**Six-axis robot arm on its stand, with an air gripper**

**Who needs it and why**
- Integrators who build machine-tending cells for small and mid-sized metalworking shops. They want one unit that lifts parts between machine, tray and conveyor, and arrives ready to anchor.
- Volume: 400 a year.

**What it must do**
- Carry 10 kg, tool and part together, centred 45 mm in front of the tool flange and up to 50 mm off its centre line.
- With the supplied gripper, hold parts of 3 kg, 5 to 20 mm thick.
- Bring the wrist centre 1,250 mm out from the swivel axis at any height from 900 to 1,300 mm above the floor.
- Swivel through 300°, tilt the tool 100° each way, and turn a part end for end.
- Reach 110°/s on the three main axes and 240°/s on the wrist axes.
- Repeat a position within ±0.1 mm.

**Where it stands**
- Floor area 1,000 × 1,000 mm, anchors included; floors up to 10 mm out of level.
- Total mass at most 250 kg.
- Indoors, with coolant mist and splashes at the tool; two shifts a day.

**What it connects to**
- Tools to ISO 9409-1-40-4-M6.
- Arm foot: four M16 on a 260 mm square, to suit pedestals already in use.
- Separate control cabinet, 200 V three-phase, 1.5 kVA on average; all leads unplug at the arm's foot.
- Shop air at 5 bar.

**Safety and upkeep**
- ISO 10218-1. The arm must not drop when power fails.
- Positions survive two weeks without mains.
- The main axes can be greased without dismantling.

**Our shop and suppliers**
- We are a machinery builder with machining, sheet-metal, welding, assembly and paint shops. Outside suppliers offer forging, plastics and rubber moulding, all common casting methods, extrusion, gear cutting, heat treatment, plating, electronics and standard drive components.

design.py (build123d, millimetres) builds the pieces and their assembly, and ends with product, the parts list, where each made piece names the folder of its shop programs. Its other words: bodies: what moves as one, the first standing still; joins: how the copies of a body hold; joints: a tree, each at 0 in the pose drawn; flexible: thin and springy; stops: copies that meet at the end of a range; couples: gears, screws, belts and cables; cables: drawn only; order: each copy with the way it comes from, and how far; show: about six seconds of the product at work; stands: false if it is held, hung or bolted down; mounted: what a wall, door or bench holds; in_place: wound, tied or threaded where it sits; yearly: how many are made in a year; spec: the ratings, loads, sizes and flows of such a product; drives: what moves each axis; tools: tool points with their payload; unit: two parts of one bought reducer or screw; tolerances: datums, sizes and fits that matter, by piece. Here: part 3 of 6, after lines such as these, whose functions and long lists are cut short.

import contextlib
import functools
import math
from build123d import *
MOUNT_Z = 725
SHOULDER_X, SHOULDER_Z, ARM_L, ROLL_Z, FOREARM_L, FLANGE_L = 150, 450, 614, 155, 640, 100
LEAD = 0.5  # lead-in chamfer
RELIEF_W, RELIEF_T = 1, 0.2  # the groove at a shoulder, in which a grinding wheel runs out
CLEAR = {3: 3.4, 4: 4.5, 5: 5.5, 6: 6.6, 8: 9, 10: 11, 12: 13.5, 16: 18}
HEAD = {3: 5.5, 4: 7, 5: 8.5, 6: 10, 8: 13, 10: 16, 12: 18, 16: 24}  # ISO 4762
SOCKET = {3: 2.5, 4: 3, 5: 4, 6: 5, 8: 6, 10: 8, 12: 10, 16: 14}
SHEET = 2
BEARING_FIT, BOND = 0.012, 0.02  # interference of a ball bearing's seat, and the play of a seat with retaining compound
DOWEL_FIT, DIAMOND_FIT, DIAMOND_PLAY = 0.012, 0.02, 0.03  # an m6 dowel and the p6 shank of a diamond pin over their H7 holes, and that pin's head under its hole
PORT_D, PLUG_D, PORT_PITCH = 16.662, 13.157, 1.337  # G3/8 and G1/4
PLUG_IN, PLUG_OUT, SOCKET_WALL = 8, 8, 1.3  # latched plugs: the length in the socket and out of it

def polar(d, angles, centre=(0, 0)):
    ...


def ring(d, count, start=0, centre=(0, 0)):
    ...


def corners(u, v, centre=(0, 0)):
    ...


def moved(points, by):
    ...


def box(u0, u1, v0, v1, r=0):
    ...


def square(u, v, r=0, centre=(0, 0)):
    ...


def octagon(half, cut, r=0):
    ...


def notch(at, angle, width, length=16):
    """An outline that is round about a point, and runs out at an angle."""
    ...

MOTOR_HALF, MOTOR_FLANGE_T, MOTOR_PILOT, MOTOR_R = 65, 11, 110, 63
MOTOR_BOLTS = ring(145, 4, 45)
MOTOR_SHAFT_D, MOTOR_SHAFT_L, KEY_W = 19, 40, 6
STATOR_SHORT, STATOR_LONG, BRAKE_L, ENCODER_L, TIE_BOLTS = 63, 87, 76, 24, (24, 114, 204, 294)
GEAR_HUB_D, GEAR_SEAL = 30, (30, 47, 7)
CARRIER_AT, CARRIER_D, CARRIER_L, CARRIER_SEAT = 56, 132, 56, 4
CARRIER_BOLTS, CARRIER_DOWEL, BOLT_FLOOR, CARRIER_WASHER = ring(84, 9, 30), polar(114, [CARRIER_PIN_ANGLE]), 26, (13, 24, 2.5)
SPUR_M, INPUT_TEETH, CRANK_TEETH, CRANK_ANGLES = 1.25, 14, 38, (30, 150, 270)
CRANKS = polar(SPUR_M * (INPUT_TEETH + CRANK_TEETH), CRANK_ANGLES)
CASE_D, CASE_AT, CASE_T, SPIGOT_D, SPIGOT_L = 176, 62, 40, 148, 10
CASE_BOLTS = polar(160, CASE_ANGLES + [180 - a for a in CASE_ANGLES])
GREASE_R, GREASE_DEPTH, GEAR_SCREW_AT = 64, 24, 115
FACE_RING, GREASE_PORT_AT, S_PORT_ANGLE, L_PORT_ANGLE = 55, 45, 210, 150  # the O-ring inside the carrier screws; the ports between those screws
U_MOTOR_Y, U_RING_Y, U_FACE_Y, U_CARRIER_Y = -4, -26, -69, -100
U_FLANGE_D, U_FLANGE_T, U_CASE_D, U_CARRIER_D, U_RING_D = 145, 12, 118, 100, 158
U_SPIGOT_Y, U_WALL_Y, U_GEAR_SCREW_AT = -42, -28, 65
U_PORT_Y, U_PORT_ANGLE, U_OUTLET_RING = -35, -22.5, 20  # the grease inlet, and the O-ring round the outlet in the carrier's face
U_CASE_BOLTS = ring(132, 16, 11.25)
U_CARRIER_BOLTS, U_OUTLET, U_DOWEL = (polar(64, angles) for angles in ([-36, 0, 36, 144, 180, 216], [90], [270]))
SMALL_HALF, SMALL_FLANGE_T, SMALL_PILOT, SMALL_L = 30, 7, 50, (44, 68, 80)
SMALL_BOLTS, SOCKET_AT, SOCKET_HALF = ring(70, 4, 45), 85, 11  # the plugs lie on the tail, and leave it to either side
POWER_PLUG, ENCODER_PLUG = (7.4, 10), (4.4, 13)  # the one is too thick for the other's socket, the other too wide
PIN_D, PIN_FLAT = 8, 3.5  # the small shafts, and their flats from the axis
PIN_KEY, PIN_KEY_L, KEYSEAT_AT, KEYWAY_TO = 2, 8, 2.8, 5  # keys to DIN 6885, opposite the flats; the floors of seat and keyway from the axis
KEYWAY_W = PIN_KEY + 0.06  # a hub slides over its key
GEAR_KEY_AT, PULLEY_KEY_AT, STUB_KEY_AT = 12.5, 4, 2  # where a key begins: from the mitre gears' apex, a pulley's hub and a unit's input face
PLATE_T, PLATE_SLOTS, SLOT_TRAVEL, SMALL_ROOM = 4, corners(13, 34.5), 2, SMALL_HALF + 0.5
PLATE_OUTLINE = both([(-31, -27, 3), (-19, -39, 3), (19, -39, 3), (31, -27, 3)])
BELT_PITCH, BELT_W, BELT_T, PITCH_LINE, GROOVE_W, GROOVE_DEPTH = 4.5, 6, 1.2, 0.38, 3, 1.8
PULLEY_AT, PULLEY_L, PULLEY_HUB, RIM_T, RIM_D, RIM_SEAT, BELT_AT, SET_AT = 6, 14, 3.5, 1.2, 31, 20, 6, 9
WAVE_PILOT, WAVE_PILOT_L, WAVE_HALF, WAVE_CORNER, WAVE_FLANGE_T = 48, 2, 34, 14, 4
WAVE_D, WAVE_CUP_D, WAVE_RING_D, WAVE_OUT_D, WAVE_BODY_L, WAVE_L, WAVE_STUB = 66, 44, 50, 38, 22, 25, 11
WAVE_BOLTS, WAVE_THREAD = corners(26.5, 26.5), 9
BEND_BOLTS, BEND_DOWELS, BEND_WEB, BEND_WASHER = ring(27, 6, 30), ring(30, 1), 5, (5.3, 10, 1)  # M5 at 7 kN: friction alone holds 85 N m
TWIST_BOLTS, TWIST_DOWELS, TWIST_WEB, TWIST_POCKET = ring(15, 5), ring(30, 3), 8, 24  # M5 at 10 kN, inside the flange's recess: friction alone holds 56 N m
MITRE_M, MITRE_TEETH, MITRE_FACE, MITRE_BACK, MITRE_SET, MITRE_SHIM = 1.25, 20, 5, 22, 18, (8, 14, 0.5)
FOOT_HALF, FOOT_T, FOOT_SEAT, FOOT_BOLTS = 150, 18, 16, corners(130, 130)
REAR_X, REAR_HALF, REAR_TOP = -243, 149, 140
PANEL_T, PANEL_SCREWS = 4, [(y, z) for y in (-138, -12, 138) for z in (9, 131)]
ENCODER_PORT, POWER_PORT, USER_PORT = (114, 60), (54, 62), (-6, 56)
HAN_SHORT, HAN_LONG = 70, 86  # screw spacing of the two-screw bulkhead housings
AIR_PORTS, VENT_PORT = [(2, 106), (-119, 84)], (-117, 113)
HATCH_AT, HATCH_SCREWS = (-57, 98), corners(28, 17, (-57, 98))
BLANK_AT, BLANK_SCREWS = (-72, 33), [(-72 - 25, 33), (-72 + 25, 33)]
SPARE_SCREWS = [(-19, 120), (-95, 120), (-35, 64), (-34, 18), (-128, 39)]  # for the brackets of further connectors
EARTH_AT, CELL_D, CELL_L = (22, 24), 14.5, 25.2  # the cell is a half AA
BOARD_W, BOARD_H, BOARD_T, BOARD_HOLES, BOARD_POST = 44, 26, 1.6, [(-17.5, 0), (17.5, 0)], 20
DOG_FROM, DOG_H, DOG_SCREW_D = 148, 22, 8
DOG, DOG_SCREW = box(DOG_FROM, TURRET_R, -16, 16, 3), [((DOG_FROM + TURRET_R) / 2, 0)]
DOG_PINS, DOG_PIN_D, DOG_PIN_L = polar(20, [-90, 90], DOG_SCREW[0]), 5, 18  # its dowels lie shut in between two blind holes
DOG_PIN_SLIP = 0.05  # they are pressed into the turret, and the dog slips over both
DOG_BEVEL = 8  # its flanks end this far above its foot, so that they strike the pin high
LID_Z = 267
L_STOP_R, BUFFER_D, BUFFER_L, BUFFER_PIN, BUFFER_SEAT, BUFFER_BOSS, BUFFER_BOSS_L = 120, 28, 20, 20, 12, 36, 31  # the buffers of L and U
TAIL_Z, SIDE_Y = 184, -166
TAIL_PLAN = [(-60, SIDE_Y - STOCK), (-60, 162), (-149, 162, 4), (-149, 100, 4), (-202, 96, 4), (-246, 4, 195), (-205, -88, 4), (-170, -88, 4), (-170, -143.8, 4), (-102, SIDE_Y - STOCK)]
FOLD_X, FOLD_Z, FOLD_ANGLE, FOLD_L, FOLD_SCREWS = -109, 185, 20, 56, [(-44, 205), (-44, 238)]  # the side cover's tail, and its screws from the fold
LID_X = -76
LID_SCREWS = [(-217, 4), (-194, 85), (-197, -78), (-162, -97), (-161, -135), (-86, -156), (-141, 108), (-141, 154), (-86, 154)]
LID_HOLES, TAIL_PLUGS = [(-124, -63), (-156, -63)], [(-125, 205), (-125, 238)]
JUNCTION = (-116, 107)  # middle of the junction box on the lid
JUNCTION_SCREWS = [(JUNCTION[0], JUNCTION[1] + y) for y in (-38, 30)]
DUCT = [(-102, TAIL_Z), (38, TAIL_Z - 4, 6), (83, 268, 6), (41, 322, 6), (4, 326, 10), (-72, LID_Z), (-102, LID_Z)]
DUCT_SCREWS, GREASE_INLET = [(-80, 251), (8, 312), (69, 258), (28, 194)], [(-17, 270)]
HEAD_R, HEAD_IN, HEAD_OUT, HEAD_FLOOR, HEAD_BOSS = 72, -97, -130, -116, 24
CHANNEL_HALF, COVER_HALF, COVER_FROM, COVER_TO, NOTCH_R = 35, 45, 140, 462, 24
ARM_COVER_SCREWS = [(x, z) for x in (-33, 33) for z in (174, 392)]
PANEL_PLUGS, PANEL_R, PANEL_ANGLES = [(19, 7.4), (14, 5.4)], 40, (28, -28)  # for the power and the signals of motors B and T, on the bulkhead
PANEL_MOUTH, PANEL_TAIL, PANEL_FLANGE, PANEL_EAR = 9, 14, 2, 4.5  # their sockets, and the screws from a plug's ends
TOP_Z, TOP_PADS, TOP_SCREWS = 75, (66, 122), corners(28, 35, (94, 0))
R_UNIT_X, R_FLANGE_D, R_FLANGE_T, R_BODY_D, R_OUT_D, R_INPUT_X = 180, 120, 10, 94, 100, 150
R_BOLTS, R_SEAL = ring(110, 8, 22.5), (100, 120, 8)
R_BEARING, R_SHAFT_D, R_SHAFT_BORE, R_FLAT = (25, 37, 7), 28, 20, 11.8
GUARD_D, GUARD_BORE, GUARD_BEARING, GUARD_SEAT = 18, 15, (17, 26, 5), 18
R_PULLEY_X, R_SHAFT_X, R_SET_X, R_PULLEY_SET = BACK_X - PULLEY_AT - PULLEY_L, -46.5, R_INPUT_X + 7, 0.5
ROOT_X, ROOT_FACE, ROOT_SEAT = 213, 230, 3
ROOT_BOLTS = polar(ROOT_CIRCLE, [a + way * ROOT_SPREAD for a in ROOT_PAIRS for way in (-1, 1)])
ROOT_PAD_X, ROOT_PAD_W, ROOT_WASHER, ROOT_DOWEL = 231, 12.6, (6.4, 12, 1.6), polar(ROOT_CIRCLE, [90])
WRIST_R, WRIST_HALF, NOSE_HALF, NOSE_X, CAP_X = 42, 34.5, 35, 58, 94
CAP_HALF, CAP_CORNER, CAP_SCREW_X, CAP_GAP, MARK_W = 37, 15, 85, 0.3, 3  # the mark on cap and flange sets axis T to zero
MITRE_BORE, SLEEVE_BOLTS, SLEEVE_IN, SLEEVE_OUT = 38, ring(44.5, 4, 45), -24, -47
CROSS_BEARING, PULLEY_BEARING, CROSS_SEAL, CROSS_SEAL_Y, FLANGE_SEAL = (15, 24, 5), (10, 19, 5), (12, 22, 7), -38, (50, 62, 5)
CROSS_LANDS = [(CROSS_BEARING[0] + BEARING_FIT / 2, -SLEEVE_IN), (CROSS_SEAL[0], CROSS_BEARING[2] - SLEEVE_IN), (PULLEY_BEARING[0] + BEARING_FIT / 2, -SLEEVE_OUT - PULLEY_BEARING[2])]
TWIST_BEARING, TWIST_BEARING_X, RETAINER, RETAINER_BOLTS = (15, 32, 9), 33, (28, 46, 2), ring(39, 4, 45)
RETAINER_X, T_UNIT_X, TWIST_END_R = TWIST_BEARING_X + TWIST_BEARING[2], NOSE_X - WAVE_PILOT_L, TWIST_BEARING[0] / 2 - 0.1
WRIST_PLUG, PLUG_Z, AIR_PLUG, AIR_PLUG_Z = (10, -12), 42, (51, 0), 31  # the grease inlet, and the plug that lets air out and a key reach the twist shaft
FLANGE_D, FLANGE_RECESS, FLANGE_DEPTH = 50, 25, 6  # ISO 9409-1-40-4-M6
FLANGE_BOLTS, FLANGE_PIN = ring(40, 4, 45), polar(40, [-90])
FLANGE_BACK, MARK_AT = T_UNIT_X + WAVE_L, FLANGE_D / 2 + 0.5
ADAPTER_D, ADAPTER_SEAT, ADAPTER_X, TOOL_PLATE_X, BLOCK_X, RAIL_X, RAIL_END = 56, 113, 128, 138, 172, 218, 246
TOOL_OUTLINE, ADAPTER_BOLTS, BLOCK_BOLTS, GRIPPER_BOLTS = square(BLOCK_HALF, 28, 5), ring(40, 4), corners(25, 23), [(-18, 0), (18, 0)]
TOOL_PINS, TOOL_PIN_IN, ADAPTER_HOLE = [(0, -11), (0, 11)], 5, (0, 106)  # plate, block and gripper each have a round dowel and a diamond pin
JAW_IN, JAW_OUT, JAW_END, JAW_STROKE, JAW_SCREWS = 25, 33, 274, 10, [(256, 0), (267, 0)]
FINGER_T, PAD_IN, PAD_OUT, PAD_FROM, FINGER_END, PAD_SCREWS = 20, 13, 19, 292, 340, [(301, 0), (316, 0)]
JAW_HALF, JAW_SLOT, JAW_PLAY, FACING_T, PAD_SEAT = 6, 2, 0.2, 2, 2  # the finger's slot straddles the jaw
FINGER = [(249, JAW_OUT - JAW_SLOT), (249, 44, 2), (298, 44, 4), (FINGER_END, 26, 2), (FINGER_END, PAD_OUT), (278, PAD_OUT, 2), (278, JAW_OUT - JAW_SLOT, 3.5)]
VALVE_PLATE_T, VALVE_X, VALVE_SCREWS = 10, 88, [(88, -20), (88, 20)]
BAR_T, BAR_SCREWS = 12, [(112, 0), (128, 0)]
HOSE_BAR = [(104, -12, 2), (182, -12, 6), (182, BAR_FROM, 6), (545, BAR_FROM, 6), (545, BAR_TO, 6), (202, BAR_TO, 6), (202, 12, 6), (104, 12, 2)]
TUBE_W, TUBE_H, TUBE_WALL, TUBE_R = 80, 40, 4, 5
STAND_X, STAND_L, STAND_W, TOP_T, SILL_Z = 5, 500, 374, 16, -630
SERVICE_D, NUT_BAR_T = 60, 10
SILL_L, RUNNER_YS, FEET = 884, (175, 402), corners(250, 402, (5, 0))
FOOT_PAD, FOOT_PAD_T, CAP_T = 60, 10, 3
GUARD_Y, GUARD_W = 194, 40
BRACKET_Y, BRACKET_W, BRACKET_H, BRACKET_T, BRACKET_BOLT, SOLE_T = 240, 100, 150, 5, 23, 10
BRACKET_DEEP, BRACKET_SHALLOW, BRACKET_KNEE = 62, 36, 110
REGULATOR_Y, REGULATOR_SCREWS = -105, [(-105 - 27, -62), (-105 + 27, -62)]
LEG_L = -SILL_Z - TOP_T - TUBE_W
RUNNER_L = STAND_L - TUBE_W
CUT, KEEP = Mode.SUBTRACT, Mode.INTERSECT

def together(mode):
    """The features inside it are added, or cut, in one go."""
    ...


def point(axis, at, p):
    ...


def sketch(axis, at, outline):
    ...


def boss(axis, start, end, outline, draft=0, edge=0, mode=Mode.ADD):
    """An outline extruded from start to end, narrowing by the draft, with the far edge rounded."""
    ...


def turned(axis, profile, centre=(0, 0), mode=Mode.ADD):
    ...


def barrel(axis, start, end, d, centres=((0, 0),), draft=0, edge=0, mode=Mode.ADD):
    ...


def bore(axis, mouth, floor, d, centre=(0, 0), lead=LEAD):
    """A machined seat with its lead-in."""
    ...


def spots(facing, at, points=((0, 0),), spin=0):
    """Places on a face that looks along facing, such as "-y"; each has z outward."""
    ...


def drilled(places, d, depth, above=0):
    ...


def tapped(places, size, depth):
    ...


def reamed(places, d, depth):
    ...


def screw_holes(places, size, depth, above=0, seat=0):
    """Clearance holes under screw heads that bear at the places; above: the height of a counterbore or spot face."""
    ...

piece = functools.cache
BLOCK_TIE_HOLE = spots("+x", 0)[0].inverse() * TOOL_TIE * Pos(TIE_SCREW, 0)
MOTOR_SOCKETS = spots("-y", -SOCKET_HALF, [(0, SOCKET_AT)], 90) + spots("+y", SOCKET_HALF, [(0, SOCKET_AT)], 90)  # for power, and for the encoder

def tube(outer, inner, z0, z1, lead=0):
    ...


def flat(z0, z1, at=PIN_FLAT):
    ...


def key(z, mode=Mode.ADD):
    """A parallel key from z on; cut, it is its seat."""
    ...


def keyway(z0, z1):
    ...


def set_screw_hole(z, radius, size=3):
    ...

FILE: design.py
@piece
def make_cross_shaft():
    """On axis B, from the mitre gear to the pulley."""
    r, z0, z1, collar = PIN_D / 2, 11, PULLEY_L - SLEEVE_OUT, MITRE_BACK + MITRE_SHIM[2]
    (inner, start), (track, step), (outer, shoulder) = [(d / 2, z) for d, z in CROSS_LANDS]
    end = -SLEEVE_OUT - 0.1
    with BuildPart() as shaft:
        turned("z", [(0, z0), (r - 0.4, z0), (r, z0 + 0.4), (r, collar), (8.5, collar), (8.5, start), (inner, start), (inner, step - 0.3), (inner - 0.3, step), (track, step), (track, shoulder - 1.5), (track - 0.4, shoulder),
                     (outer, shoulder), (outer, end - 0.3), (outer - 0.3, end), (r, end), (r, z1 - 0.4), (r - 0.4, z1), (0, z1)])
        for d, z in CROSS_LANDS:
            turned("z", box(d / 2 - RELIEF_T, d, z, z + RELIEF_W), mode=CUT)
        flat(z0, MITRE_BACK - 1.5)
        flat(z1 - 10, z1)
        for z in (GEAR_KEY_AT, PULLEY_KEY_AT - SLEEVE_OUT):
            key(z, CUT)
    return shaft.part


@piece
def make_twist_shaft():
    """On axis T, from the mitre gear to the wave generator's stub. Its collar takes the gear's thrust into the bearing."""
    r, z0, collar, seat, end = PIN_D / 2, 11, MITRE_BACK + MITRE_SHIM[2], (TWIST_BEARING[0] + BEARING_FIT) / 2, T_UNIT_X - 1
    with BuildPart() as shaft:
        turned("z", [(0, z0), (r - 0.4, z0), (r, z0 + 0.4), (r, collar), (9, collar), (9, TWIST_BEARING_X), (seat, TWIST_BEARING_X), (seat, RETAINER_X), (TWIST_END_R, RETAINER_X + LEAD), (TWIST_END_R, end - LEAD), (TWIST_END_R - LEAD, end), (0, end)])
        reamed(spots("+z", end), PIN_D, WAVE_STUB)
        flat(z0, MITRE_BACK - 1.5)
        key(GEAR_KEY_AT, CUT)
        boss("x", 0, -10, box(-KEYWAY_W / 2, KEYWAY_W / 2, T_UNIT_X - STUB_KEY_AT - PIN_KEY_L - LEAD, end + 5, PIN_KEY / 2), mode=CUT)  # the slot for the stub's key
        set_screw_hole(AIR_PLUG[0], 10)
    return shaft.part


@piece
def make_tool_flange():
    """ISO 9409-1-40-4-M6; z is x from the wrist centre."""
    back = FLANGE_BACK - 2
    with BuildPart() as flange:
        turned("z", tube(FLANGE_D, 0, back, FLANGE_L, LEAD))
        bore("z", FLANGE_L, FLANGE_L - FLANGE_DEPTH, FLANGE_RECESS)
        bore("z", back, FLANGE_BACK, WAVE_OUT_D)
        tapped(spots("+z", FLANGE_L, FLANGE_BOLTS), 6, 9)
        reamed(spots("+z", FLANGE_L, FLANGE_PIN), 6, 6)
        barrel("z", FLANGE_L, FLANGE_BACK + TWIST_WEB, TWIST_POCKET, mode=CUT)
        screw_holes(spots("+z", FLANGE_BACK + TWIST_WEB, TWIST_BOLTS), 5, TWIST_WEB)
        reamed(spots("-z", FLANGE_BACK, TWIST_DOWELS), 4, 4.5)
        barrel("z", CAP_X + LEAD, FLANGE_L, MARK_W, [(0, MARK_AT)], mode=CUT)
    return flange.part


@piece
def make_tool_adapter():
    r, spigot, seam = ADAPTER_D / 2, FLANGE_RECESS / 2 - 0.01, FLANGE_L + 10
    with BuildPart() as adapter:
        turned("z", [(0, FLANGE_L - 4), (spigot - LEAD, FLANGE_L - 4), (spigot, FLANGE_L - 4 + LEAD), (spigot, FLANGE_L), (r - 1.5, FLANGE_L), (r - 1, FLANGE_L + LEAD), (r - 1, seam), (r, seam), (r, ADAPTER_X - LEAD), (r - LEAD, ADAPTER_X), (0, ADAPTER_X)])
        screw_holes(spots("+z", ADAPTER_SEAT, FLANGE_BOLTS), 6, ADAPTER_SEAT - FLANGE_L, ADAPTER_X - ADAPTER_SEAT)
        reamed(spots("-z", FLANGE_L, FLANGE_PIN), 6, 6.5)
        tapped(spots("+z", ADAPTER_X, ADAPTER_BOLTS), 5, 11)
        reamed(spots("+z", ADAPTER_X, TOOL_PINS), 4, TOOL_PIN_IN + 0.5)
        tapped(spots("+y", r - 1, [ADAPTER_HOLE]), 4, 5)  # spare
    return adapter.part


# ---- Milled pieces
@piece
def make_nose_cap():
    """Centred on unit T, whose flange it clamps to the wrist, and holds the tool flange's seal; z is x from the wrist centre."""
    seal, clamp = CAP_X - 1 - FLANGE_SEAL[2], NOSE_X + WAVE_FLANGE_T
    with BuildPart() as cap:
        boss("z", NOSE_X + CAP_GAP, CAP_X, square(CAP_HALF, CAP_HALF, CAP_CORNER))
        chamfer(cap.faces().sort_by(Axis.Z)[-1].edges(), 2)
        with together(CUT):
            boss("z", NOSE_X, clamp, square(WAVE_HALF + 0.25, WAVE_HALF + 0.25, WAVE_CORNER), mode=CUT)
            barrel("z", clamp, T_UNIT_X + WAVE_BODY_L + 1, WAVE_D, mode=CUT)
            barrel("z", NOSE_X, CAP_X, FLANGE_D + 4, mode=CUT)
            bore("z", CAP_X, seal, FLANGE_SEAL[1])
            screw_holes(spots("+z", CAP_SCREW_X, WAVE_BOLTS), 4, CAP_SCREW_X - NOSE_X)
            for at in WAVE_BOLTS:
                boss("z", CAP_SCREW_X, CAP_X + 1, notch(at, math.degrees(math.atan2(at[1], at[0])), 8), mode=CUT)
            boss("z", CAP_X - 1, CAP_X + 1, box(-MARK_W / 2, MARK_W / 2, FLANGE_D / 2 + 3, CAP_HALF + 2), mode=CUT)
    return cap.part


@piece
def make_swivel_dog():
    """Hangs under the turret's flange, and meets the stop just past each end of the swivel's range.
    It strikes 19 above the pin's root: the pin folds at 12 to 18 kN, about half of what the screw's thread and the dowels bear."""
    half = DOG[2][1]
    with BuildPart() as dog:
        boss("z", 0, -DOG_H, DOG)
        for way in (1, -1):
            boss("x", DOG[0][0], DOG[1][0], [(way * half, DOG_BEVEL - DOG_H), (way * half, -DOG_H), (way * (half - DOG_BEVEL), -DOG_H)], mode=CUT)
        screw_holes(spots("-z", -DOG_H, DOG_SCREW), DOG_SCREW_D, DOG_H)
        reamed(spots("+z", 0, DOG_PINS), DOG_PIN_D + DOG_PIN_SLIP, DOG_PIN_L / 2 + 0.5)
    return dog.part


@piece
def make_tool_plate():
    with BuildPart() as plate:
        boss("z", ADAPTER_X, TOOL_PLATE_X, TOOL_OUTLINE)
        screw_holes(spots("+z", ADAPTER_X + 4, ADAPTER_BOLTS), 5, 4, TOOL_PLATE_X - ADAPTER_X - 4)
        drilled(spots("+z", TOOL_PLATE_X, BLOCK_BOLTS + TOOL_PINS), 4, TOOL_PLATE_X - ADAPTER_X)
    return plate.part

@piece
def make_tool_block():
    with BuildPart() as block:
        boss("z", TOOL_PLATE_X, BLOCK_X, TOOL_OUTLINE)
        screw_holes(spots("-z", BLOCK_X - 10, GRIPPER_BOLTS), 6, 10, BLOCK_X - 10 - TOOL_PLATE_X)
        screw_holes(spots("+z", BLOCK_X - 8, BLOCK_BOLTS), 4, BLOCK_X - 8 - TOOL_PLATE_X, 8)
        reamed(spots("-z", TOOL_PLATE_X, TOOL_PINS) + spots("+z", BLOCK_X, TOOL_PINS), 4, TOOL_PIN_IN + 0.5)
        tapped([BLOCK_TIE_HOLE], 4, 7)
    return block.part


@piece
def make_finger():
    with BuildPart() as finger:
        boss("z", -FINGER_T / 2, FINGER_T / 2, FINGER)
        screw_holes(spots("+y", JAW_OUT + 5, JAW_SCREWS), 4, 5, 7)
        tapped(spots("-y", PAD_OUT, PAD_SCREWS), 4, 9)
        boss("y", JAW_OUT, PAD_OUT, box(RAIL_END - 8, JAW_END + 3, -JAW_HALF - JAW_PLAY / 2, JAW_HALF + JAW_PLAY / 2, 3), mode=CUT)
    return finger.part


@piece
def make_finger_pad():
    with BuildPart() as pad:
        boss("y", PAD_IN, PAD_OUT, box(PAD_FROM, FINGER_END, -FINGER_T / 2, FINGER_T / 2, 2))
        screw_holes(spots("-y", PAD_OUT - PAD_SEAT, PAD_SCREWS), 4, PAD_SEAT, PAD_OUT - PAD_IN - PAD_SEAT)
    return pad.part


# ---- Sheet pieces, flat on z = 0
def plate(outline, thickness, *holes):
    """An outline, and for each kind of hole its diameter and places."""
    boss("z", 0, thickness, outline)
    for d, points in holes:
        drilled(spots("+z", thickness, points), d, thickness)


def han_screws(at, spacing):
    return [(at[0], at[1] - spacing / 2), (at[0], at[1] + spacing / 2)]


@piece
def make_connector_plate():
    """x and y are the robot's y and z."""
    small = han_screws(ENCODER_PORT, HAN_SHORT) + han_screws(POWER_PORT, HAN_LONG) + corners(13, 13, USER_PORT) + SPARE_SCREWS
    with BuildPart() as panel:
        plate(box(-146, 146, 2, REAR_TOP - 2, 4), PANEL_T, (CLEAR[5], PANEL_SCREWS), (3, small), (4, HATCH_SCREWS + BLANK_SCREWS + [EARTH_AT]), (PORT_D, AIR_PORTS + [VENT_PORT]), (25, [USER_PORT]), (26, [BLANK_AT]))
        for at, spacing in ((ENCODER_PORT, HAN_SHORT), (POWER_PORT, HAN_LONG)):
            boss("z", 0, PANEL_T, square(12, spacing / 2 - 6, 2, at), mode=CUT)
        boss("z", 0, PANEL_T, square(23.5, 14.5, 2, HATCH_AT), mode=CUT)
    return panel.part


@piece
def make_battery_cover():
    with BuildPart() as cover:
        plate(square(33, 22, 3, HATCH_AT), SHEET, (CLEAR[4], HATCH_SCREWS), (CLEAR[3], moved(BOARD_HOLES, HATCH_AT)))
    return cover.part


@piece
def make_blank_cover():
    with BuildPart() as cover:
        plate(moved([(-32, -9, 6), (0, -24, 22), (32, -9, 6), (32, 9, 6), (0, 24, 22), (-32, 9, 6)], BLANK_AT), SHEET, (CLEAR[4], BLANK_SCREWS))
    return cover.part


@piece
def make_battery_board():
    with BuildPart() as board:
        plate(square(BOARD_W / 2, BOARD_H / 2), BOARD_T, (3.2, BOARD_HOLES))
    return board.part


@piece
def make_turret_lid():
    edge = [(LID_X, SIDE_Y), (LID_X, -72, 3), (-92, -40, 30), (-92, 48, 20), (LID_X, 66, 3), (LID_X, 162, 2), *TAIL_PLAN[2:-1], (-109, SIDE_Y, 2)]
    with BuildPart() as lid:
        plate(edge, SHEET, (CLEAR[5], LID_SCREWS), (CLEAR[4], JUNCTION_SCREWS + LID_HOLES), (24, [JUNCTION]))
    return lid.part


@piece
def make_side_cover():
    """x and y are the robot's x and z."""
    with BuildPart() as cover:
        setback, fold = SHEET * math.tan(math.radians(FOLD_ANGLE / 2)), Pos(FOLD_X, 0) * Rot(0, -FOLD_ANGLE, 0)
        plate([(FOLD_X + setback, FOLD_Z), *DUCT[1:-1], (FOLD_X + setback, LID_Z)], SHEET, (CLEAR[5], DUCT_SCREWS), (CLEAR[6], GREASE_INLET))
        revolve(sketch("x", FOLD_X + setback, box(FOLD_Z, LID_Z, 0, SHEET)), Axis((FOLD_X + setback, 0, -SHEET), (0, -1, 0)), FOLD_ANGLE)
        with BuildPart(mode=Mode.PRIVATE) as tail:
            plate([(-FOLD_L, FOLD_Z, 4), (-setback, FOLD_Z), (-setback, LID_Z), (-FOLD_L, LID_Z, 4)], SHEET, (CLEAR[5], FOLD_SCREWS))
        add(fold * tail.part)
    return cover.part


@piece
def make_arm_cover():
    """x and y are the arm's x and z; a notch at each end lets a conduit in."""
    with BuildPart() as cover:
        plate(box(-COVER_HALF, COVER_HALF, COVER_FROM, COVER_TO, 4), SHEET, (CLEAR[5], ARM_COVER_SCREWS), (2 * NOTCH_R, [(0, COVER_FROM), (0, COVER_TO)]))
    return cover.part


@piece
def make_bearing_retainer():
    """Holds the twist bearing's outer ring against its shoulder."""
    with BuildPart() as retainer:
        barrel("z", 0, RETAINER[2], RETAINER[1])
        barrel("z", 0, RETAINER[2], RETAINER[0], mode=CUT)
        screw_holes(spots("+z", RETAINER[2], RETAINER_BOLTS), 3, RETAINER[2])
    return retainer.part


@piece
def make_pad_facing():
    """Oil-proof rubber, bonded to the pad, with holes for the key; x and y are the finger's x and z."""
    with BuildPart() as facing:
        plate(box(PAD_FROM, FINGER_END, -FINGER_T / 2, FINGER_T / 2, 2), FACING_T, (4, PAD_SCREWS))
    return facing.part


@piece
def make_motor_plate():
    """Slides in its slots to tension the belt."""
    with BuildPart() as mount:
        plate(PLATE_OUTLINE, PLATE_T, (SMALL_PILOT + 0.2, [(0, 0)]), (4, SMALL_BOLTS))
        for at in PLATE_SLOTS:
            boss("z", 0, PLATE_T, square(CLEAR[4] / 2 + SLOT_TRAVEL, CLEAR[4] / 2, CLEAR[4] / 2, at), mode=CUT)
    return mount.part


@piece
def make_valve_plate():
    with BuildPart() as mount:
        plate(square(44, 45, 4, (94, 0)), VALVE_PLATE_T, (CLEAR[6], TOP_SCREWS), (4, VALVE_SCREWS), (5, BAR_SCREWS))
    return mount.part


@piece
def make_hose_bar():
    """It carries the tool's hoses. A zone in the controller keeps the tool off its end, which it could reach with B bent past 115 and R turned toward it."""
    with BuildPart() as bar:
        plate(HOSE_BAR, BAR_T, (CLEAR[5], BAR_SCREWS))
    return bar.part


# ---- The stand
def box_tube(length):
    """80 x 40 x 4, along x about the origin, 80 along y."""
    boss("x", -length / 2, length / 2, square(TUBE_W / 2, TUBE_H / 2, TUBE_R))
    boss("x", -length / 2, length / 2, square(TUBE_W / 2 - TUBE_WALL, TUBE_H / 2 - TUBE_WALL, TUBE_R - TUBE_WALL), mode=CUT)


def mitred_rail(length):
    """Mitred at both ends; its outer face is +z."""
    box_tube(length)
    for way in (1, -1):
        boss("y", -50, 50, [(way * (length / 2 + 5), TUBE_H / 2 + 5), (way * (length / 2 + 5), -TUBE_H / 2 - 5), (way * (length / 2 - TUBE_H - 5), -TUBE_H / 2 - 5)], mode=CUT)


@piece
def make_sill():
    with BuildPart() as sill:
        box_tube(SILL_L)
        drilled(spots("+z", TUBE_H / 2, [(way * RUNNER_YS[1], 0) for way in (1, -1)]), CLEAR[16], TUBE_H)
        drilled(spots("+y", TUBE_W / 2, [(way * BRACKET_Y + dy, 0) for way in (1, -1) for dy in (-BRACKET_BOLT, 0, BRACKET_BOLT)]), CLEAR[8], TUBE_WALL)
    return sill.part


@piece
def make_nut_bar():
    """Plug-welded inside the sill, for the two screws of an anchor bracket."""
    with BuildPart() as bar:
        plate(square(BRACKET_BOLT + 12, TUBE_H / 2 - TUBE_WALL - 2, 2), NUT_BAR_T, (8, [(-BRACKET_BOLT, 0), (BRACKET_BOLT, 0)]))
    return bar.part


@piece
def make_runner():
    with BuildPart() as runner:
        box_tube(RUNNER_L)
    return runner.part


@piece
def make_leg():
    with BuildPart() as leg:
        box_tube(LEG_L)
    return leg.part


@piece
def make_side_rail():
    with BuildPart() as rail:
        mitred_rail(STAND_L)
    return rail.part


@piece
def make_front_rail():
    with BuildPart() as rail:
        mitred_rail(STAND_W)
    return rail.part


@piece
def make_rear_rail():
    with BuildPart() as rail:
        mitred_rail(STAND_W)
        drilled(spots("+z", TUBE_H / 2, [(-y, z + TOP_T + TUBE_W / 2) for y, z in REGULATOR_SCREWS]), 4, TUBE_WALL)
    return rail.part


@piece
def make_guard_rail():
    with BuildPart() as rail:
        boss("x", -STAND_L / 2, STAND_L / 2, [(0, 0), (GUARD_W, 0), (GUARD_W, TUBE_WALL), (TUBE_WALL, TUBE_WALL), (TUBE_WALL, GUARD_W), (0, GUARD_W)])
    return rail.part


@piece
def make_top_plate():
    with BuildPart() as top:
        plate(square(STAND_L / 2 - 10, STAND_W / 2 - 10, 3, (STAND_X, 0)), TOP_T, (16, FOOT_BOLTS), (SERVICE_D, [(0, 0)]))
    return top.part


@piece
def make_foot_pad():
    with BuildPart() as pad:
        plate(square(FOOT_PAD / 2, FOOT_PAD / 2, 2), FOOT_PAD_T, (16, [(0, 0)]))
    return pad.part


@piece
def make_sill_cap():
    with BuildPart() as cap:
        plate(square(TUBE_W / 2 - 1, TUBE_H / 2 - 1, TUBE_R - 1), CAP_T)
    return cap.part


def bracket_slots():
    bolts = SILL_Z - TUBE_H / 2 + MOUNT_Z - SOLE_T
    for x in (-BRACKET_BOLT, BRACKET_BOLT):
        boss("z", 0, BRACKET_T, box(x - 4.5, x + 4.5, bolts - 10, bolts + 62, 4.5), mode=CUT)


@piece
def make_anchor_bracket():
    """A channel: its back on z = 0, upright along y, its cheeks along +z."""
    w, t = BRACKET_W / 2, BRACKET_T
    with BuildPart() as bracket:
        boss("y", 0, BRACKET_H, [(-w, BRACKET_DEEP), (-w, 0, 2 * t), (w, 0, 2 * t), (w, BRACKET_DEEP), (w - t, BRACKET_DEEP), (w - t, t, t), (t - w, t, t), (t - w, BRACKET_DEEP)])
        boss("x", -w, w, [(0, 0), (BRACKET_H, 0), (BRACKET_H, BRACKET_SHALLOW), (BRACKET_KNEE, BRACKET_DEEP), (0, BRACKET_DEEP)], mode=KEEP)
        bracket_slots()
    return bracket.part


@piece
def make_anchor_sole():
    with BuildPart() as sole:
        plate(box(0, 112, -62, 62, 12), SOLE_T, (CLEAR[16], [(80, 0)]))
    return sole.part


# ---- Bought pieces: fasteners, bearings and seals
def hexagon(across):
    return ring(across / math.cos(math.radians(30)), 6)


@piece
def cap_screw(size, length):
    r, head, lead = size / 2, HEAD[size] / 2, size / 10
    with BuildPart() as screw:
        turned("z", [(0, -length), (r - min(lead + 0.06, 0.6), -length), (r, min(lead + 0.06, 0.6) - length), (r, 0), (head, 0), (head, size - lead), (head - lead, size), (0, size)])
        boss("z", size, size * 0.45, hexagon(SOCKET[size]), mode=CUT)
    return screw.part


@piece
def set_screw(size, length):
    with BuildPart() as screw:
        turned("z", [(0, -length), (size * 0.38, -length), (size / 2, size * 0.12 - length), (size / 2, 0), (0, 0)])
        boss("z", 0, -size * 0.7, hexagon(size / 2), mode=CUT)
    return screw.part


@piece
def washer(bore_d, outer, thickness):
    with BuildPart() as disc:
        turned("z", tube(outer, bore_d, 0, thickness))
    return disc.part


@piece
def hex_nut(d, flats, high):
    with BuildPart() as nut:
        boss("z", 0, high, hexagon(flats))
        turned("z", [(d / 2, 0), (flats / 2, 0), (0.6 * flats, 0.12 * high), (0.6 * flats, 0.88 * high), (flats / 2, high), (d / 2, high)], mode=KEEP)
    return nut.part


@piece
def dowel(d, length):
    with BuildPart() as pin:
        turned("z", tube(d, 0, 0, length, d / 10))
    return pin.part


@piece
def diamond_pin(d, shank, high):
    """Its round shank is pressed in under z = 0. Its head is relieved along x, the way to the pilot: the pilot centres, and the pin only clocks."""
    r, head, lead, land, waist = (d + DIAMOND_FIT) / 2, (d - DIAMOND_PLAY) / 2, d / 10, d / 10, d * 0.4
    with BuildPart() as pin:
        turned("z", [(0, -shank), (r - lead, -shank), (r, lead - shank), (r, 0), (head, 0), (head, high - lead), (head - lead, high), (0, high)])
        for way in (1, -1):
            boss("z", 0, high, [(way * land, -r), (way * waist, 0), (way * land, r), (way * d, r), (way * d, -r)], mode=CUT)
    return pin.part


@piece
def make_shaft_key():
    with BuildPart() as bar:
        key(0)
    return bar.part


@piece
def make_board_post():
    with BuildPart() as post:
        boss("z", 0, BOARD_POST, hexagon(5.5))
        barrel("z", 0, BOARD_POST, 3, mode=CUT)
    return post.part


@piece
def bearing_ring(sizes, outer):
    d, D, w = sizes
    split = d + (D - d) * 0.32
    with BuildPart() as race:
        turned("z", tube(D, split + 0.1, 0, w, 0.3) if outer else tube(split, d, 0, w, 0.3))
    return race.part


@piece
def lip_seal(sizes):
    """A rotary shaft seal to DIN 3760: bore, seat and width. Its back is at z = 0; the lip is open toward +z."""
    a, b, w = sizes[0] / 2, sizes[1] / 2, sizes[2]
    with BuildPart() as seal:
        turned("z", [(b - LEAD, 0), (b, LEAD), (b, w - LEAD), (b - LEAD, w), (b - 1.3, w), (b - 1.3, 1.5), (a + 2.2, 1.5), (a + 2, w - 0.5), (a + 0.8, w - 0.5), (a - 0.15, w - 1.7), (a + 1, 1.2), (a + 1, 0)])
    return seal.part


@piece
def o_ring(bore_d, cord):
    with BuildPart() as seal:
        Torus((bore_d + cord) / 2, cord / 2)
    return seal.part


@piece
def make_stop_pad():
    with BuildPart() as pad:
        turned("z", tube(BUFFER_D, BUFFER_PIN - 0.3, 0, BUFFER_L, 1))
    return pad.part


# ---- Bought pieces: servo motors. z = 0 at the flange's face, the shaft toward -z, the main motors' plugs toward +x.
@piece
def main_stator(length):
    with BuildPart() as stator:
        boss("z", 0, MOTOR_FLANGE_T, octagon(MOTOR_HALF, 14, 3))
        turned("z", [(0, -5), (MOTOR_PILOT / 2 - LEAD, -5), (MOTOR_PILOT / 2, LEAD - 5), (MOTOR_PILOT / 2, MOTOR_FLANGE_T), (MOTOR_R, MOTOR_FLANGE_T), (MOTOR_R, length), (0, length)])
        barrel("z", MOTOR_FLANGE_T, length - 6, 11, polar(2 * MOTOR_R - 5, TIE_BOLTS))  # ribs, and the tie bolts' heads on them
        barrel("z", length - 6, length - 1, 8, polar(2 * MOTOR_R - 4, TIE_BOLTS), 0, 0.6)
        barrel("z", MOTOR_FLANGE_T, length - 3, 4, polar(2 * MOTOR_R - 1, [a + b for a in (0, 90, 180, 270) for b in (64, 71, 78) if a + b < 330]))
        boss("x", MOTOR_R - 8, 80, square(15, 16, 3, (0, length - 17)), 0, 2)  # power plug
        barrel("x", 79, 81.5, 4.5, corners(10, 11, (0, length - 17)), 0, 0.5)
        boss("x", MOTOR_R - 8, MOTOR_R + 1, box(-17, 17, MOTOR_FLANGE_T + 4, length - 36, 2))  # pad for the rating plate
        barrel("x", MOTOR_HALF - 1, MOTOR_HALF + 1.5, 5, [(-22, MOTOR_FLANGE_T / 2)], 0, 0.8)  # earth screw
        barrel("z", 8, length, 68, mode=CUT)
        barrel("z", -5, 8, 25.2, mode=CUT)
        screw_holes(spots("+z", MOTOR_FLANGE_T, MOTOR_BOLTS), 8, MOTOR_FLANGE_T)
    return stator.part


@piece
def main_rotor(length):
    r = MOTOR_SHAFT_D / 2
    with BuildPart() as rotor:
        turned("z", [(0, -MOTOR_SHAFT_L), (r - LEAD, -MOTOR_SHAFT_L), (r, LEAD - MOTOR_SHAFT_L), (r, -5), (12.5, -5), (12.5, 12), (33, 12), (33, length - 4), (10, length - 4), (10, length + 8), (40, length + 8), (40, length + 12), (10, length + 12),
                     (10, length + BRAKE_L + 6), (24, length + BRAKE_L + 6), (24, length + BRAKE_L + 8), (0, length + BRAKE_L + 8)])
        boss("x", r - 3, r + 2.5, box(-KEY_W / 2, KEY_W / 2, 3 - MOTOR_SHAFT_L, -10, KEY_W / 2))
        barrel("z", -MOTOR_SHAFT_L, 20 - MOTOR_SHAFT_L, 6, mode=CUT)
    return rotor.part


@piece
def main_brake():
    with BuildPart() as brake:
        turned("z", [(0, 0), (61, 0), (61, 31), (58, 33), (58, 57), (52, 57), (51, BRAKE_L, 4), (0, BRAKE_L)])
        add([Rot(0, 0, 12 * k + 6) * Solid.make_box(9, 4, 22, Plane((55, -2, 35))) for k in range(30)])  # cooling fins
        barrel("z", 57, 68, 8, ring(102, 4, 30))
        barrel("z", 0, 13, 82, mode=CUT)  # room for the friction disc
        barrel("z", 0, BRAKE_L, 20.2, mode=CUT)
    return brake.part


@piece
def main_encoder():
    with BuildPart() as encoder:
        boss("z", 0, ENCODER_L, octagon(40, 20, 8), 2, 4)
        barrel("x", 36, 72, 20, [(0, 12)], 0, 2)
        barrel("x", 48, 58, 22, [(0, 12)], 0, 1)  # the plug's locking ring
        barrel("z", 0, 6, 9, ring(85, 4, 45))  # lugs, and the screws on them
        barrel("z", 6, 9, 5.5, ring(87, 4, 45), 0, 0.5)
        barrel("z", 0, 14, 56, mode=CUT)  # room for the code disc
    return encoder.part


def small_outline():
    h, n = SMALL_HALF, 20.5
    return [(u * a, v * b, 1) for a, b, swap in ((1, -1, 0), (1, 1, 1), (-1, 1, 0), (-1, -1, 1)) for u, v in ([(n, h), (n, n), (h, n)][::-1 if swap else 1])]


@piece
def make_small_stator():
    with BuildPart() as stator:
        boss("z", 0, SMALL_FLANGE_T, square(SMALL_HALF, SMALL_HALF, 4))
        boss("z", SMALL_FLANGE_T, SMALL_L[0], small_outline())
        barrel("z", 0, -2.5, SMALL_PILOT)
        barrel("z", 5, SMALL_L[0], 31, mode=CUT)
        barrel("z", -3, 5, 11.2, mode=CUT)
        screw_holes(spots("+z", SMALL_FLANGE_T, SMALL_BOLTS), 4, SMALL_FLANGE_T)
    return stator.part


@piece
def make_small_brake():
    with BuildPart() as brake:
        boss("z", SMALL_L[0], SMALL_L[1], small_outline())
        barrel("z", SMALL_L[0], SMALL_L[0] + 7, 38, mode=CUT)
        barrel("z", SMALL_L[0], SMALL_L[1], PIN_D + 0.2, mode=CUT)
    return brake.part


def plug_section(size, play=0):
    """With one corner off as its key."""
    u, v = size[0] / 2 + play, size[1] / 2 + play
    return [(-u, -v), (u - 1, -v), (u, 1 - v), (u, v), (-u, v)]


@piece
def plug_socket(size, length):
    """z = 0 at its mouth."""
    side = size[1] / 2 + SOCKET_WALL
    with BuildPart() as socket:
        boss("z", 0, -length, square(size[0] / 2 + SOCKET_WALL, side, 1))
        boss("x", -2, 2, [(side, 0), (side + 0.8, -2), (side + 0.8, -3), (side, -3)])
        boss("z", 0, -PLUG_IN, plug_section(size, 0.03), mode=CUT)
    return socket.part


@piece
def latched_plug(size):
    """z = 0 at its socket's mouth. The crimped contacts are pushed into it once the lead is drawn in."""
    back, side = size[1] / 2, size[1] / 2 + SOCKET_WALL
    with BuildPart() as plug:
        boss("z", -PLUG_IN, PLUG_OUT, plug_section(size))
        boss("x", -2, 2, [(back, 3), (side + 0.9, 3), (side + 0.9, -3.05), (side + 0.1, -3.05), (side + 0.1, -3.8), (side + 1.9, -5.5), (side + 1.9, PLUG_OUT), (side + 0.9, PLUG_OUT), (side + 0.9, 4.5), (back, 4.5)])
    return plug.part


@piece
def panel_socket(size):
    """z = 0 on the bulkhead."""
    ear = size[0] / 2 + PANEL_EAR
    with BuildPart() as socket:
        boss("z", 0, PANEL_FLANGE, square(ear + 3.2, size[1] / 2 + 2, 2.5))
        boss("z", 0, -PANEL_TAIL, square(size[0] / 2 + 0.6, size[1] / 2 + 0.6, 2.2))
        boss("z", 1, PANEL_FLANGE, plug_section(size, 0.03), mode=CUT)
        add(Pos(0, 0, PANEL_MOUTH) * plug_socket(size, PANEL_MOUTH))
        screw_holes(spots("+z", PANEL_FLANGE, [(-ear, 0), (ear, 0)]), 3, PANEL_FLANGE)
    return socket.part


@piece
def make_signal_plug():
    """It has a side socket for a spare cell, which keeps the counts of B and T while it is out."""
    w, t = PANEL_PLUGS[1]
    with BuildPart() as plug:
        add(latched_plug(PANEL_PLUGS[1]))
        boss("z", 1, PLUG_OUT, box(-3.5, 3.5, -t / 2 - 4, -t / 2))
        boss("z", 3, PLUG_OUT, box(-2.5, 2.5, -t / 2 - 3.2, -t / 2 - 0.6), mode=CUT)
    return plug.part


@piece
def make_small_encoder():
    with BuildPart() as encoder:
        boss("z", SMALL_L[1], SMALL_L[2], octagon(26, 13, 3), 2, 2)
        boss("z", SMALL_L[2] - 1, SOCKET_AT - POWER_PLUG[0] / 2 - 0.1, square(6, SOCKET_HALF))
        boss("z", SMALL_L[2] - 1, SOCKET_AT - ENCODER_PLUG[0] / 2 - 0.1, box(-6, 6, 0, SOCKET_HALF))
        add([at * plug_socket(size, SOCKET_HALF) for at, size in zip(MOTOR_SOCKETS, (POWER_PLUG, ENCODER_PLUG))])
        barrel("z", SMALL_L[1], SMALL_L[1] + 10, 32, mode=CUT)
    return encoder.part


@piece
def make_small_rotor():
    r, tip, a, b = PIN_D / 2, -PULLEY_AT - PULLEY_L, SMALL_L[0], SMALL_L[1]
    with BuildPart() as rotor:
        turned("z", [(0, tip), (r - 0.4, tip), (r, tip + 0.4), (r, -PULLEY_AT), (5.5, -PULLEY_AT), (5.5, 8), (15, 8), (15, a - 3), (r, a - 3), (r, a + 3), (18, a + 3), (18, a + 6), (r, a + 6), (r, b + 4), (14, b + 4), (14, b + 5), (0, b + 5)])
        flat(tip, tip + 10)
        key(-PULLEY_AT - PULLEY_KEY_AT - PIN_KEY_L)
    return rotor.part


# ---- Bought pieces: reducers. The cycloidal ones have z = 0 at their motor's face.
def spur(module, teeth):
    r = module * teeth / 2
    flank = ((r - 1.25 * module, -0.3), (r + module, -0.11), (r + module, 0.11), (r - 1.25 * module, 0.3))
    return [polar(2 * radius, [360 * (k + part) / teeth])[0] for k in range(teeth) for radius, part in flank]


@piece
def make_main_case():
    """The pin ring and, inside it, the two cycloid discs"""
    top, low, r = -CASE_AT, -CASE_AT - CASE_T, SPIGOT_D / 2
    with BuildPart() as case:
        turned("z", [(CARRIER_D / 2 + 0.1, top), (CASE_D / 2 - 1, top), (CASE_D / 2, top - 1), (CASE_D / 2, low), (r, low), (r, low - 3), (r - 1.6, low - 3), (r - 1.6, low - 5.8), (r, low - 5.8), (r, low - SPIGOT_L + LEAD),
                     (r - LEAD, low - SPIGOT_L), (CARRIER_D / 2 + 0.1, low - SPIGOT_L), (CARRIER_D / 2 + 0.1, low + 4), (17.2, low + 4), (17.2, low + 11), (60, low + 11),
                     (60, low + 12), (17.2, low + 12), (17.2, top - 21), (CARRIER_D / 2 + 0.1, top - 21)])
        drilled(spots("-z", low, CASE_BOLTS), 6, 18)
    return case.part


@piece
def make_main_carrier():
    """Output flange and hold flange."""
    top, low, r = -CARRIER_AT, -CARRIER_AT - CARRIER_L, CARRIER_D / 2
    with BuildPart() as carrier:
        turned("z", [(16, top), (r - LEAD, top), (r, top - LEAD), (r, top - 26.9), (17, top - 26.9), (17, low + 13.9), (r, low + 13.9), (r, low), (16, low)])
        with together(CUT):
            drilled(spots("+z", top, CARRIER_BOLTS), 12, 22)
            drilled(spots("+z", top, CARRIER_DOWEL), 8, 8)
            turned("z", tube(FACE_RING + 5.4, FACE_RING - 0.2, top - 1.55, top), mode=CUT)
            barrel("z", low, low + 8, 14.05, CRANKS, mode=CUT)
            barrel("z", low + 8, low + 14, 20.05, CRANKS, mode=CUT)
    return carrier.part


@piece
def make_crank_gear():
    low = -CARRIER_AT - CARRIER_L
    with BuildPart() as gear:
        turned("z", [(0, low - 1), (10, low - 1), (10, low - 0.05), (7, low - 0.05), (7, low + 8.05), (10, low + 8.05), (10, low + 13.8), (0, low + 13.8)])
        boss("z", low - 1, low - 10, spur(SPUR_M, CRANK_TEETH))
    return gear.part


def input_gear(hub_end, end, screw_at):
    """Keyed to the motor's shaft, and held on it by one axial screw."""
    r = GEAR_HUB_D / 2
    turned("z", [(0, -6), (r, -6), (r, hub_end + 2), (r - 2, hub_end), (10, hub_end), (10, end + 11), (0, end + 11)])
    boss("z", end + 11, end, spur(SPUR_M, INPUT_TEETH))
    barrel("z", -6, -MOTOR_SHAFT_L, MOTOR_SHAFT_D, mode=CUT)
    boss("z", -6, -MOTOR_SHAFT_L, box(0, MOTOR_SHAFT_D / 2 + 2.8, -KEY_W / 2, KEY_W / 2), mode=CUT)
    screw_holes(spots("-z", -screw_at), 6, screw_at - MOTOR_SHAFT_L, 12, 11.5)


@piece
def make_main_input_gear():
    with BuildPart() as gear:
        input_gear(-48, -CARRIER_AT - CARRIER_L - 11, GEAR_SCREW_AT)
    return gear.part


@piece
def make_elbow_case():
    face, r = U_FACE_Y - U_MOTOR_Y, U_CASE_D / 2
    top, seat, low, inner = U_SPIGOT_Y - U_MOTOR_Y, face + U_FLANGE_T, HEAD_IN + 1 - U_MOTOR_Y, U_CARRIER_D / 2 + 0.1
    with BuildPart() as case:
        turned("z", [(inner, top), (r - LEAD, top), (r, top - LEAD), (r, top - 4), (r - 1.6, top - 4), (r - 1.6, top - 6.8), (r, top - 6.8), (r, seat), (U_FLANGE_D / 2, seat), (U_FLANGE_D / 2, face), (r, face),
                     (r, low + 1), (r - 1, low), (inner, low), (inner, low + 14), (47, low + 14), (47, top - 14), (inner, top - 14)])
        screw_holes(spots("-z", face, U_CASE_BOLTS), 6, U_FLANGE_T)
    return case.part


@piece
def make_elbow_carrier():
    top, low, r = U_SPIGOT_Y - U_MOTOR_Y, U_CARRIER_Y - U_MOTOR_Y, U_CARRIER_D / 2
    with BuildPart() as carrier:
        turned("z", [(16, top), (r, top), (r, top - 13.9), (46.5, top - 13.9), (46.5, low + 17.9), (r, low + 17.9), (r, low + LEAD), (r - LEAD, low), (0, low), (0, low + 18), (11, low + 18), (11, top - 12), (16, top - 12)])
        outlet = (U_OUTLET[0][0], -U_OUTLET[0][1])
        turned("z", tube(U_OUTLET_RING + 5.4, U_OUTLET_RING - 0.2, low, low + 1.55), outlet, CUT)
        barrel("z", low, low + 23, 5, [outlet], mode=CUT)
        barrel("y", -r, r, 6, [(0, low + 23)], mode=CUT)  # from the discs' room to the outlet
        drilled(spots("-z", low, U_CARRIER_BOLTS), 10, 17)
        drilled(spots("-z", low, [(u, -v) for u, v in U_DOWEL]), 8, 8)
    return carrier.part


@piece
def make_elbow_input_gear():
    with BuildPart() as gear:
        input_gear(-48, -U_GEAR_SCREW_AT - 8, U_GEAR_SCREW_AT)
    return gear.part


@piece
def make_roll_case():
    """Crossed-roller outer ring and flexspline of unit R."""
    x, r, front = R_UNIT_X, R_BODY_D / 2, R_UNIT_X + R_FLANGE_T
    with BuildPart() as case:
        turned("z", [(18.1, x - 18), (r - LEAD, x - 18), (r, x - 18 + LEAD), (r, x), (R_FLANGE_D / 2 - LEAD, x), (R_FLANGE_D / 2, x + LEAD), (R_FLANGE_D / 2, front), (38, front), (38, front - 3), (41, front - 6), (38, x + 1), (38, x - 2), (32, x - 2), (32, x - 14), (18.1, x - 14)])
        screw_holes(spots("+z", front, R_BOLTS), 5, R_FLANGE_T)
    return case.part


@piece
def make_roll_output():
    x, r, front, face = R_UNIT_X, R_OUT_D / 2, R_UNIT_X + R_FLANGE_T, ROOT_X + ROOT_SEAT
    with BuildPart() as output:
        turned("z", [(14, x - 1), (37.9, x - 1), (37.9, x + 1), (40.9, front - 6), (37.9, front - 3), (37.9, front + 1), (r, front + 1), (r, face - LEAD), (r - LEAD, face), (GUARD_BEARING[0] / 2 + BOND / 2, face), (GUARD_BEARING[0] / 2 + BOND / 2, face - GUARD_SEAT), (14, face - GUARD_SEAT)])
        drilled(spots("+z", face, ROOT_BOLTS), 6, 16)
        drilled(spots("+z", face, ROOT_DOWEL), 6, 8)
    return output.part

@piece
def make_roll_wave_generator():
    x, r = R_UNIT_X, R_BEARING[0] / 2
    with BuildPart() as cam:
        turned("z", [(r + LEAD, R_INPUT_X), (18, R_INPUT_X), (18, x - 13), (r, x - 13), (r, R_INPUT_X + LEAD)])
        with BuildSketch(Plane.XY.offset(x - 13)):
            Ellipse(31.9, 31)
            Circle(r, mode=CUT)
        extrude(amount=11)
        set_screw_hole(R_SET_X, 19, 4)
    return cam.part


@piece
def make_wave_case():
    """Circular spline and crossed-roller outer ring of units B and T."""
    r, pilot, cup, race = WAVE_D / 2, WAVE_PILOT / 2, WAVE_CUP_D / 2 + 0.1, WAVE_RING_D / 2 + 0.1
    with BuildPart() as case:
        boss("z", -WAVE_PILOT_L, -WAVE_PILOT_L - WAVE_FLANGE_T, square(WAVE_HALF, WAVE_HALF, WAVE_CORNER))
        turned("z", [(0, 0), (pilot - LEAD, 0), (pilot, -LEAD), (pilot, -WAVE_PILOT_L), (r, -WAVE_PILOT_L), (r, LEAD - WAVE_BODY_L), (r - LEAD, -WAVE_BODY_L), (0, -WAVE_BODY_L)])
        turned("z", [(0, 0), (7.1, 0), (7.1, -4.5), (cup, -4.5), (cup, -14.9), (race, -14.9), (race, -16), (race + 2.5, -18.5), (race, -21), (race, -WAVE_BODY_L), (0, -WAVE_BODY_L)], mode=CUT)
        screw_holes(spots("+z", -WAVE_PILOT_L, WAVE_BOLTS), 4, WAVE_FLANGE_T)
    return case.part


@piece
def wave_output(twist):
    r, cup, race = WAVE_OUT_D / 2, WAVE_CUP_D / 2, WAVE_RING_D / 2
    with BuildPart() as output:  # the flexspline on the inner ring
        turned("z", [(cup - 0.6, -5.5), (cup, -5.5), (cup, -15), (race, -15), (race, -16), (race + 2.5, -18.5), (race, -21), (race, -WAVE_BODY_L), (r, -WAVE_BODY_L), (r, LEAD - WAVE_L), (r - LEAD, -WAVE_L), (0, -WAVE_L), (0, -14), (cup - 0.6, -14)])
        drilled(spots("-z", -WAVE_L, TWIST_BOLTS if twist else BEND_BOLTS), 5, WAVE_THREAD)
        drilled(spots("-z", -WAVE_L, TWIST_DOWELS if twist else BEND_DOWELS), 4, 4)
    return output.part


@piece
def make_wave_generator():
    r = PIN_D / 2
    with BuildPart() as cam:
        turned("z", [(0, -5.5), (7, -5.5), (7, -3), (r, -3), (r, WAVE_STUB - 0.4), (r - 0.4, WAVE_STUB), (0, WAVE_STUB)])
        with BuildSketch(Plane.XY.offset(-13)):
            Ellipse(WAVE_CUP_D / 2 - 0.7, WAVE_CUP_D / 2 - 1.3)
        extrude(amount=7.5)
        flat(2, WAVE_STUB)
        key(STUB_KEY_AT)
    return cam.part


@piece
def make_mitre_gear():
    """A stock mitre gear, module 1.25, twenty teeth."""
    r, root2 = MITRE_M * MITRE_TEETH / 2, math.sqrt(2)
    cone, toe = r * root2, 1 - MITRE_FACE / (r * root2)

    def flank(height, half, size):
        virtual = cone + height * MITRE_M
        radius, angle = virtual / root2, root2 * half / virtual
        return Vector(radius * math.cos(angle), radius * math.sin(angle), 2 * r - radius) * size

    root, tip = flank(-1.25, 0, 1), flank(1, 0, 1)
    with BuildPart() as gear:
        turned("z", [(PIN_D / 2, root.Z * toe + 0.6), (root.X * toe - 0.6, root.Z * toe + 0.6), (tip.X * toe, tip.Z * toe), (tip.X, tip.Z), (10.5, 2 * r - 10.5), (9, 2 * r - 10.5), (9, MITRE_BACK), (PIN_D / 2, MITRE_BACK)])
        gap = ((-1.25, 0.55), (-0.5, 0.83), (0, 1.06), (0.6, 1.42), (1.2, 1.88))  # height in modules, half width
        with BuildPart(mode=Mode.PRIVATE) as cutter:
            loft([Face(Wire.make_polygon([Vector(p.X, p.Y, 2 * r * size - p.X) for p in [flank(h, w, size) for h, w in gap] + [flank(h, -w, size) for h, w in gap[::-1]]])) for size in (toe - 0.1, 1.08)], ruled=True)
        add([Rot(0, 0, 360 * k / MITRE_TEETH) * cutter.part for k in range(MITRE_TEETH)], mode=CUT)
        keyway(0, MITRE_BACK)
        set_screw_hole(MITRE_SET, 10)
    return gear.part


@piece
def belt(span, small, large):
    """Round a pulley at the origin and one at x = span."""
    lean = math.asin((large - small) / span)

    def loop(grow):
        ends = [[point("z", 0, (x + (r + grow) * math.cos(a), (r + grow) * math.sin(a))) for a in angles] for x, r, angles in
                ((0, small, (math.pi / 2 + lean, math.pi, -math.pi / 2 - lean)), (span, large, (-math.pi / 2 - lean, 0, math.pi / 2 + lean)))]
        return Wire([Edge.make_three_point_arc(*ends[0]), Edge.make_line(ends[0][2], ends[1][0]), Edge.make_three_point_arc(*ends[1]), Edge.make_line(ends[1][2], ends[0][0])])

    with BuildPart() as band:
        extrude(Face(loop(BELT_T), [loop(0.02)]), BELT_W, dir=(0, 0, 1))
        steps = [12 + k * BELT_PITCH for k in range(int((span * math.cos(lean) - 26) / BELT_PITCH) + 1)]
        add([Rot(0, 0, way * math.degrees(lean)) * Solid.make_box(2.4, 2, BELT_W, Plane((x - 1.2, way * (small - 0.6) - 1, 0))) for way in (1, -1) for x in steps])
    return band.part
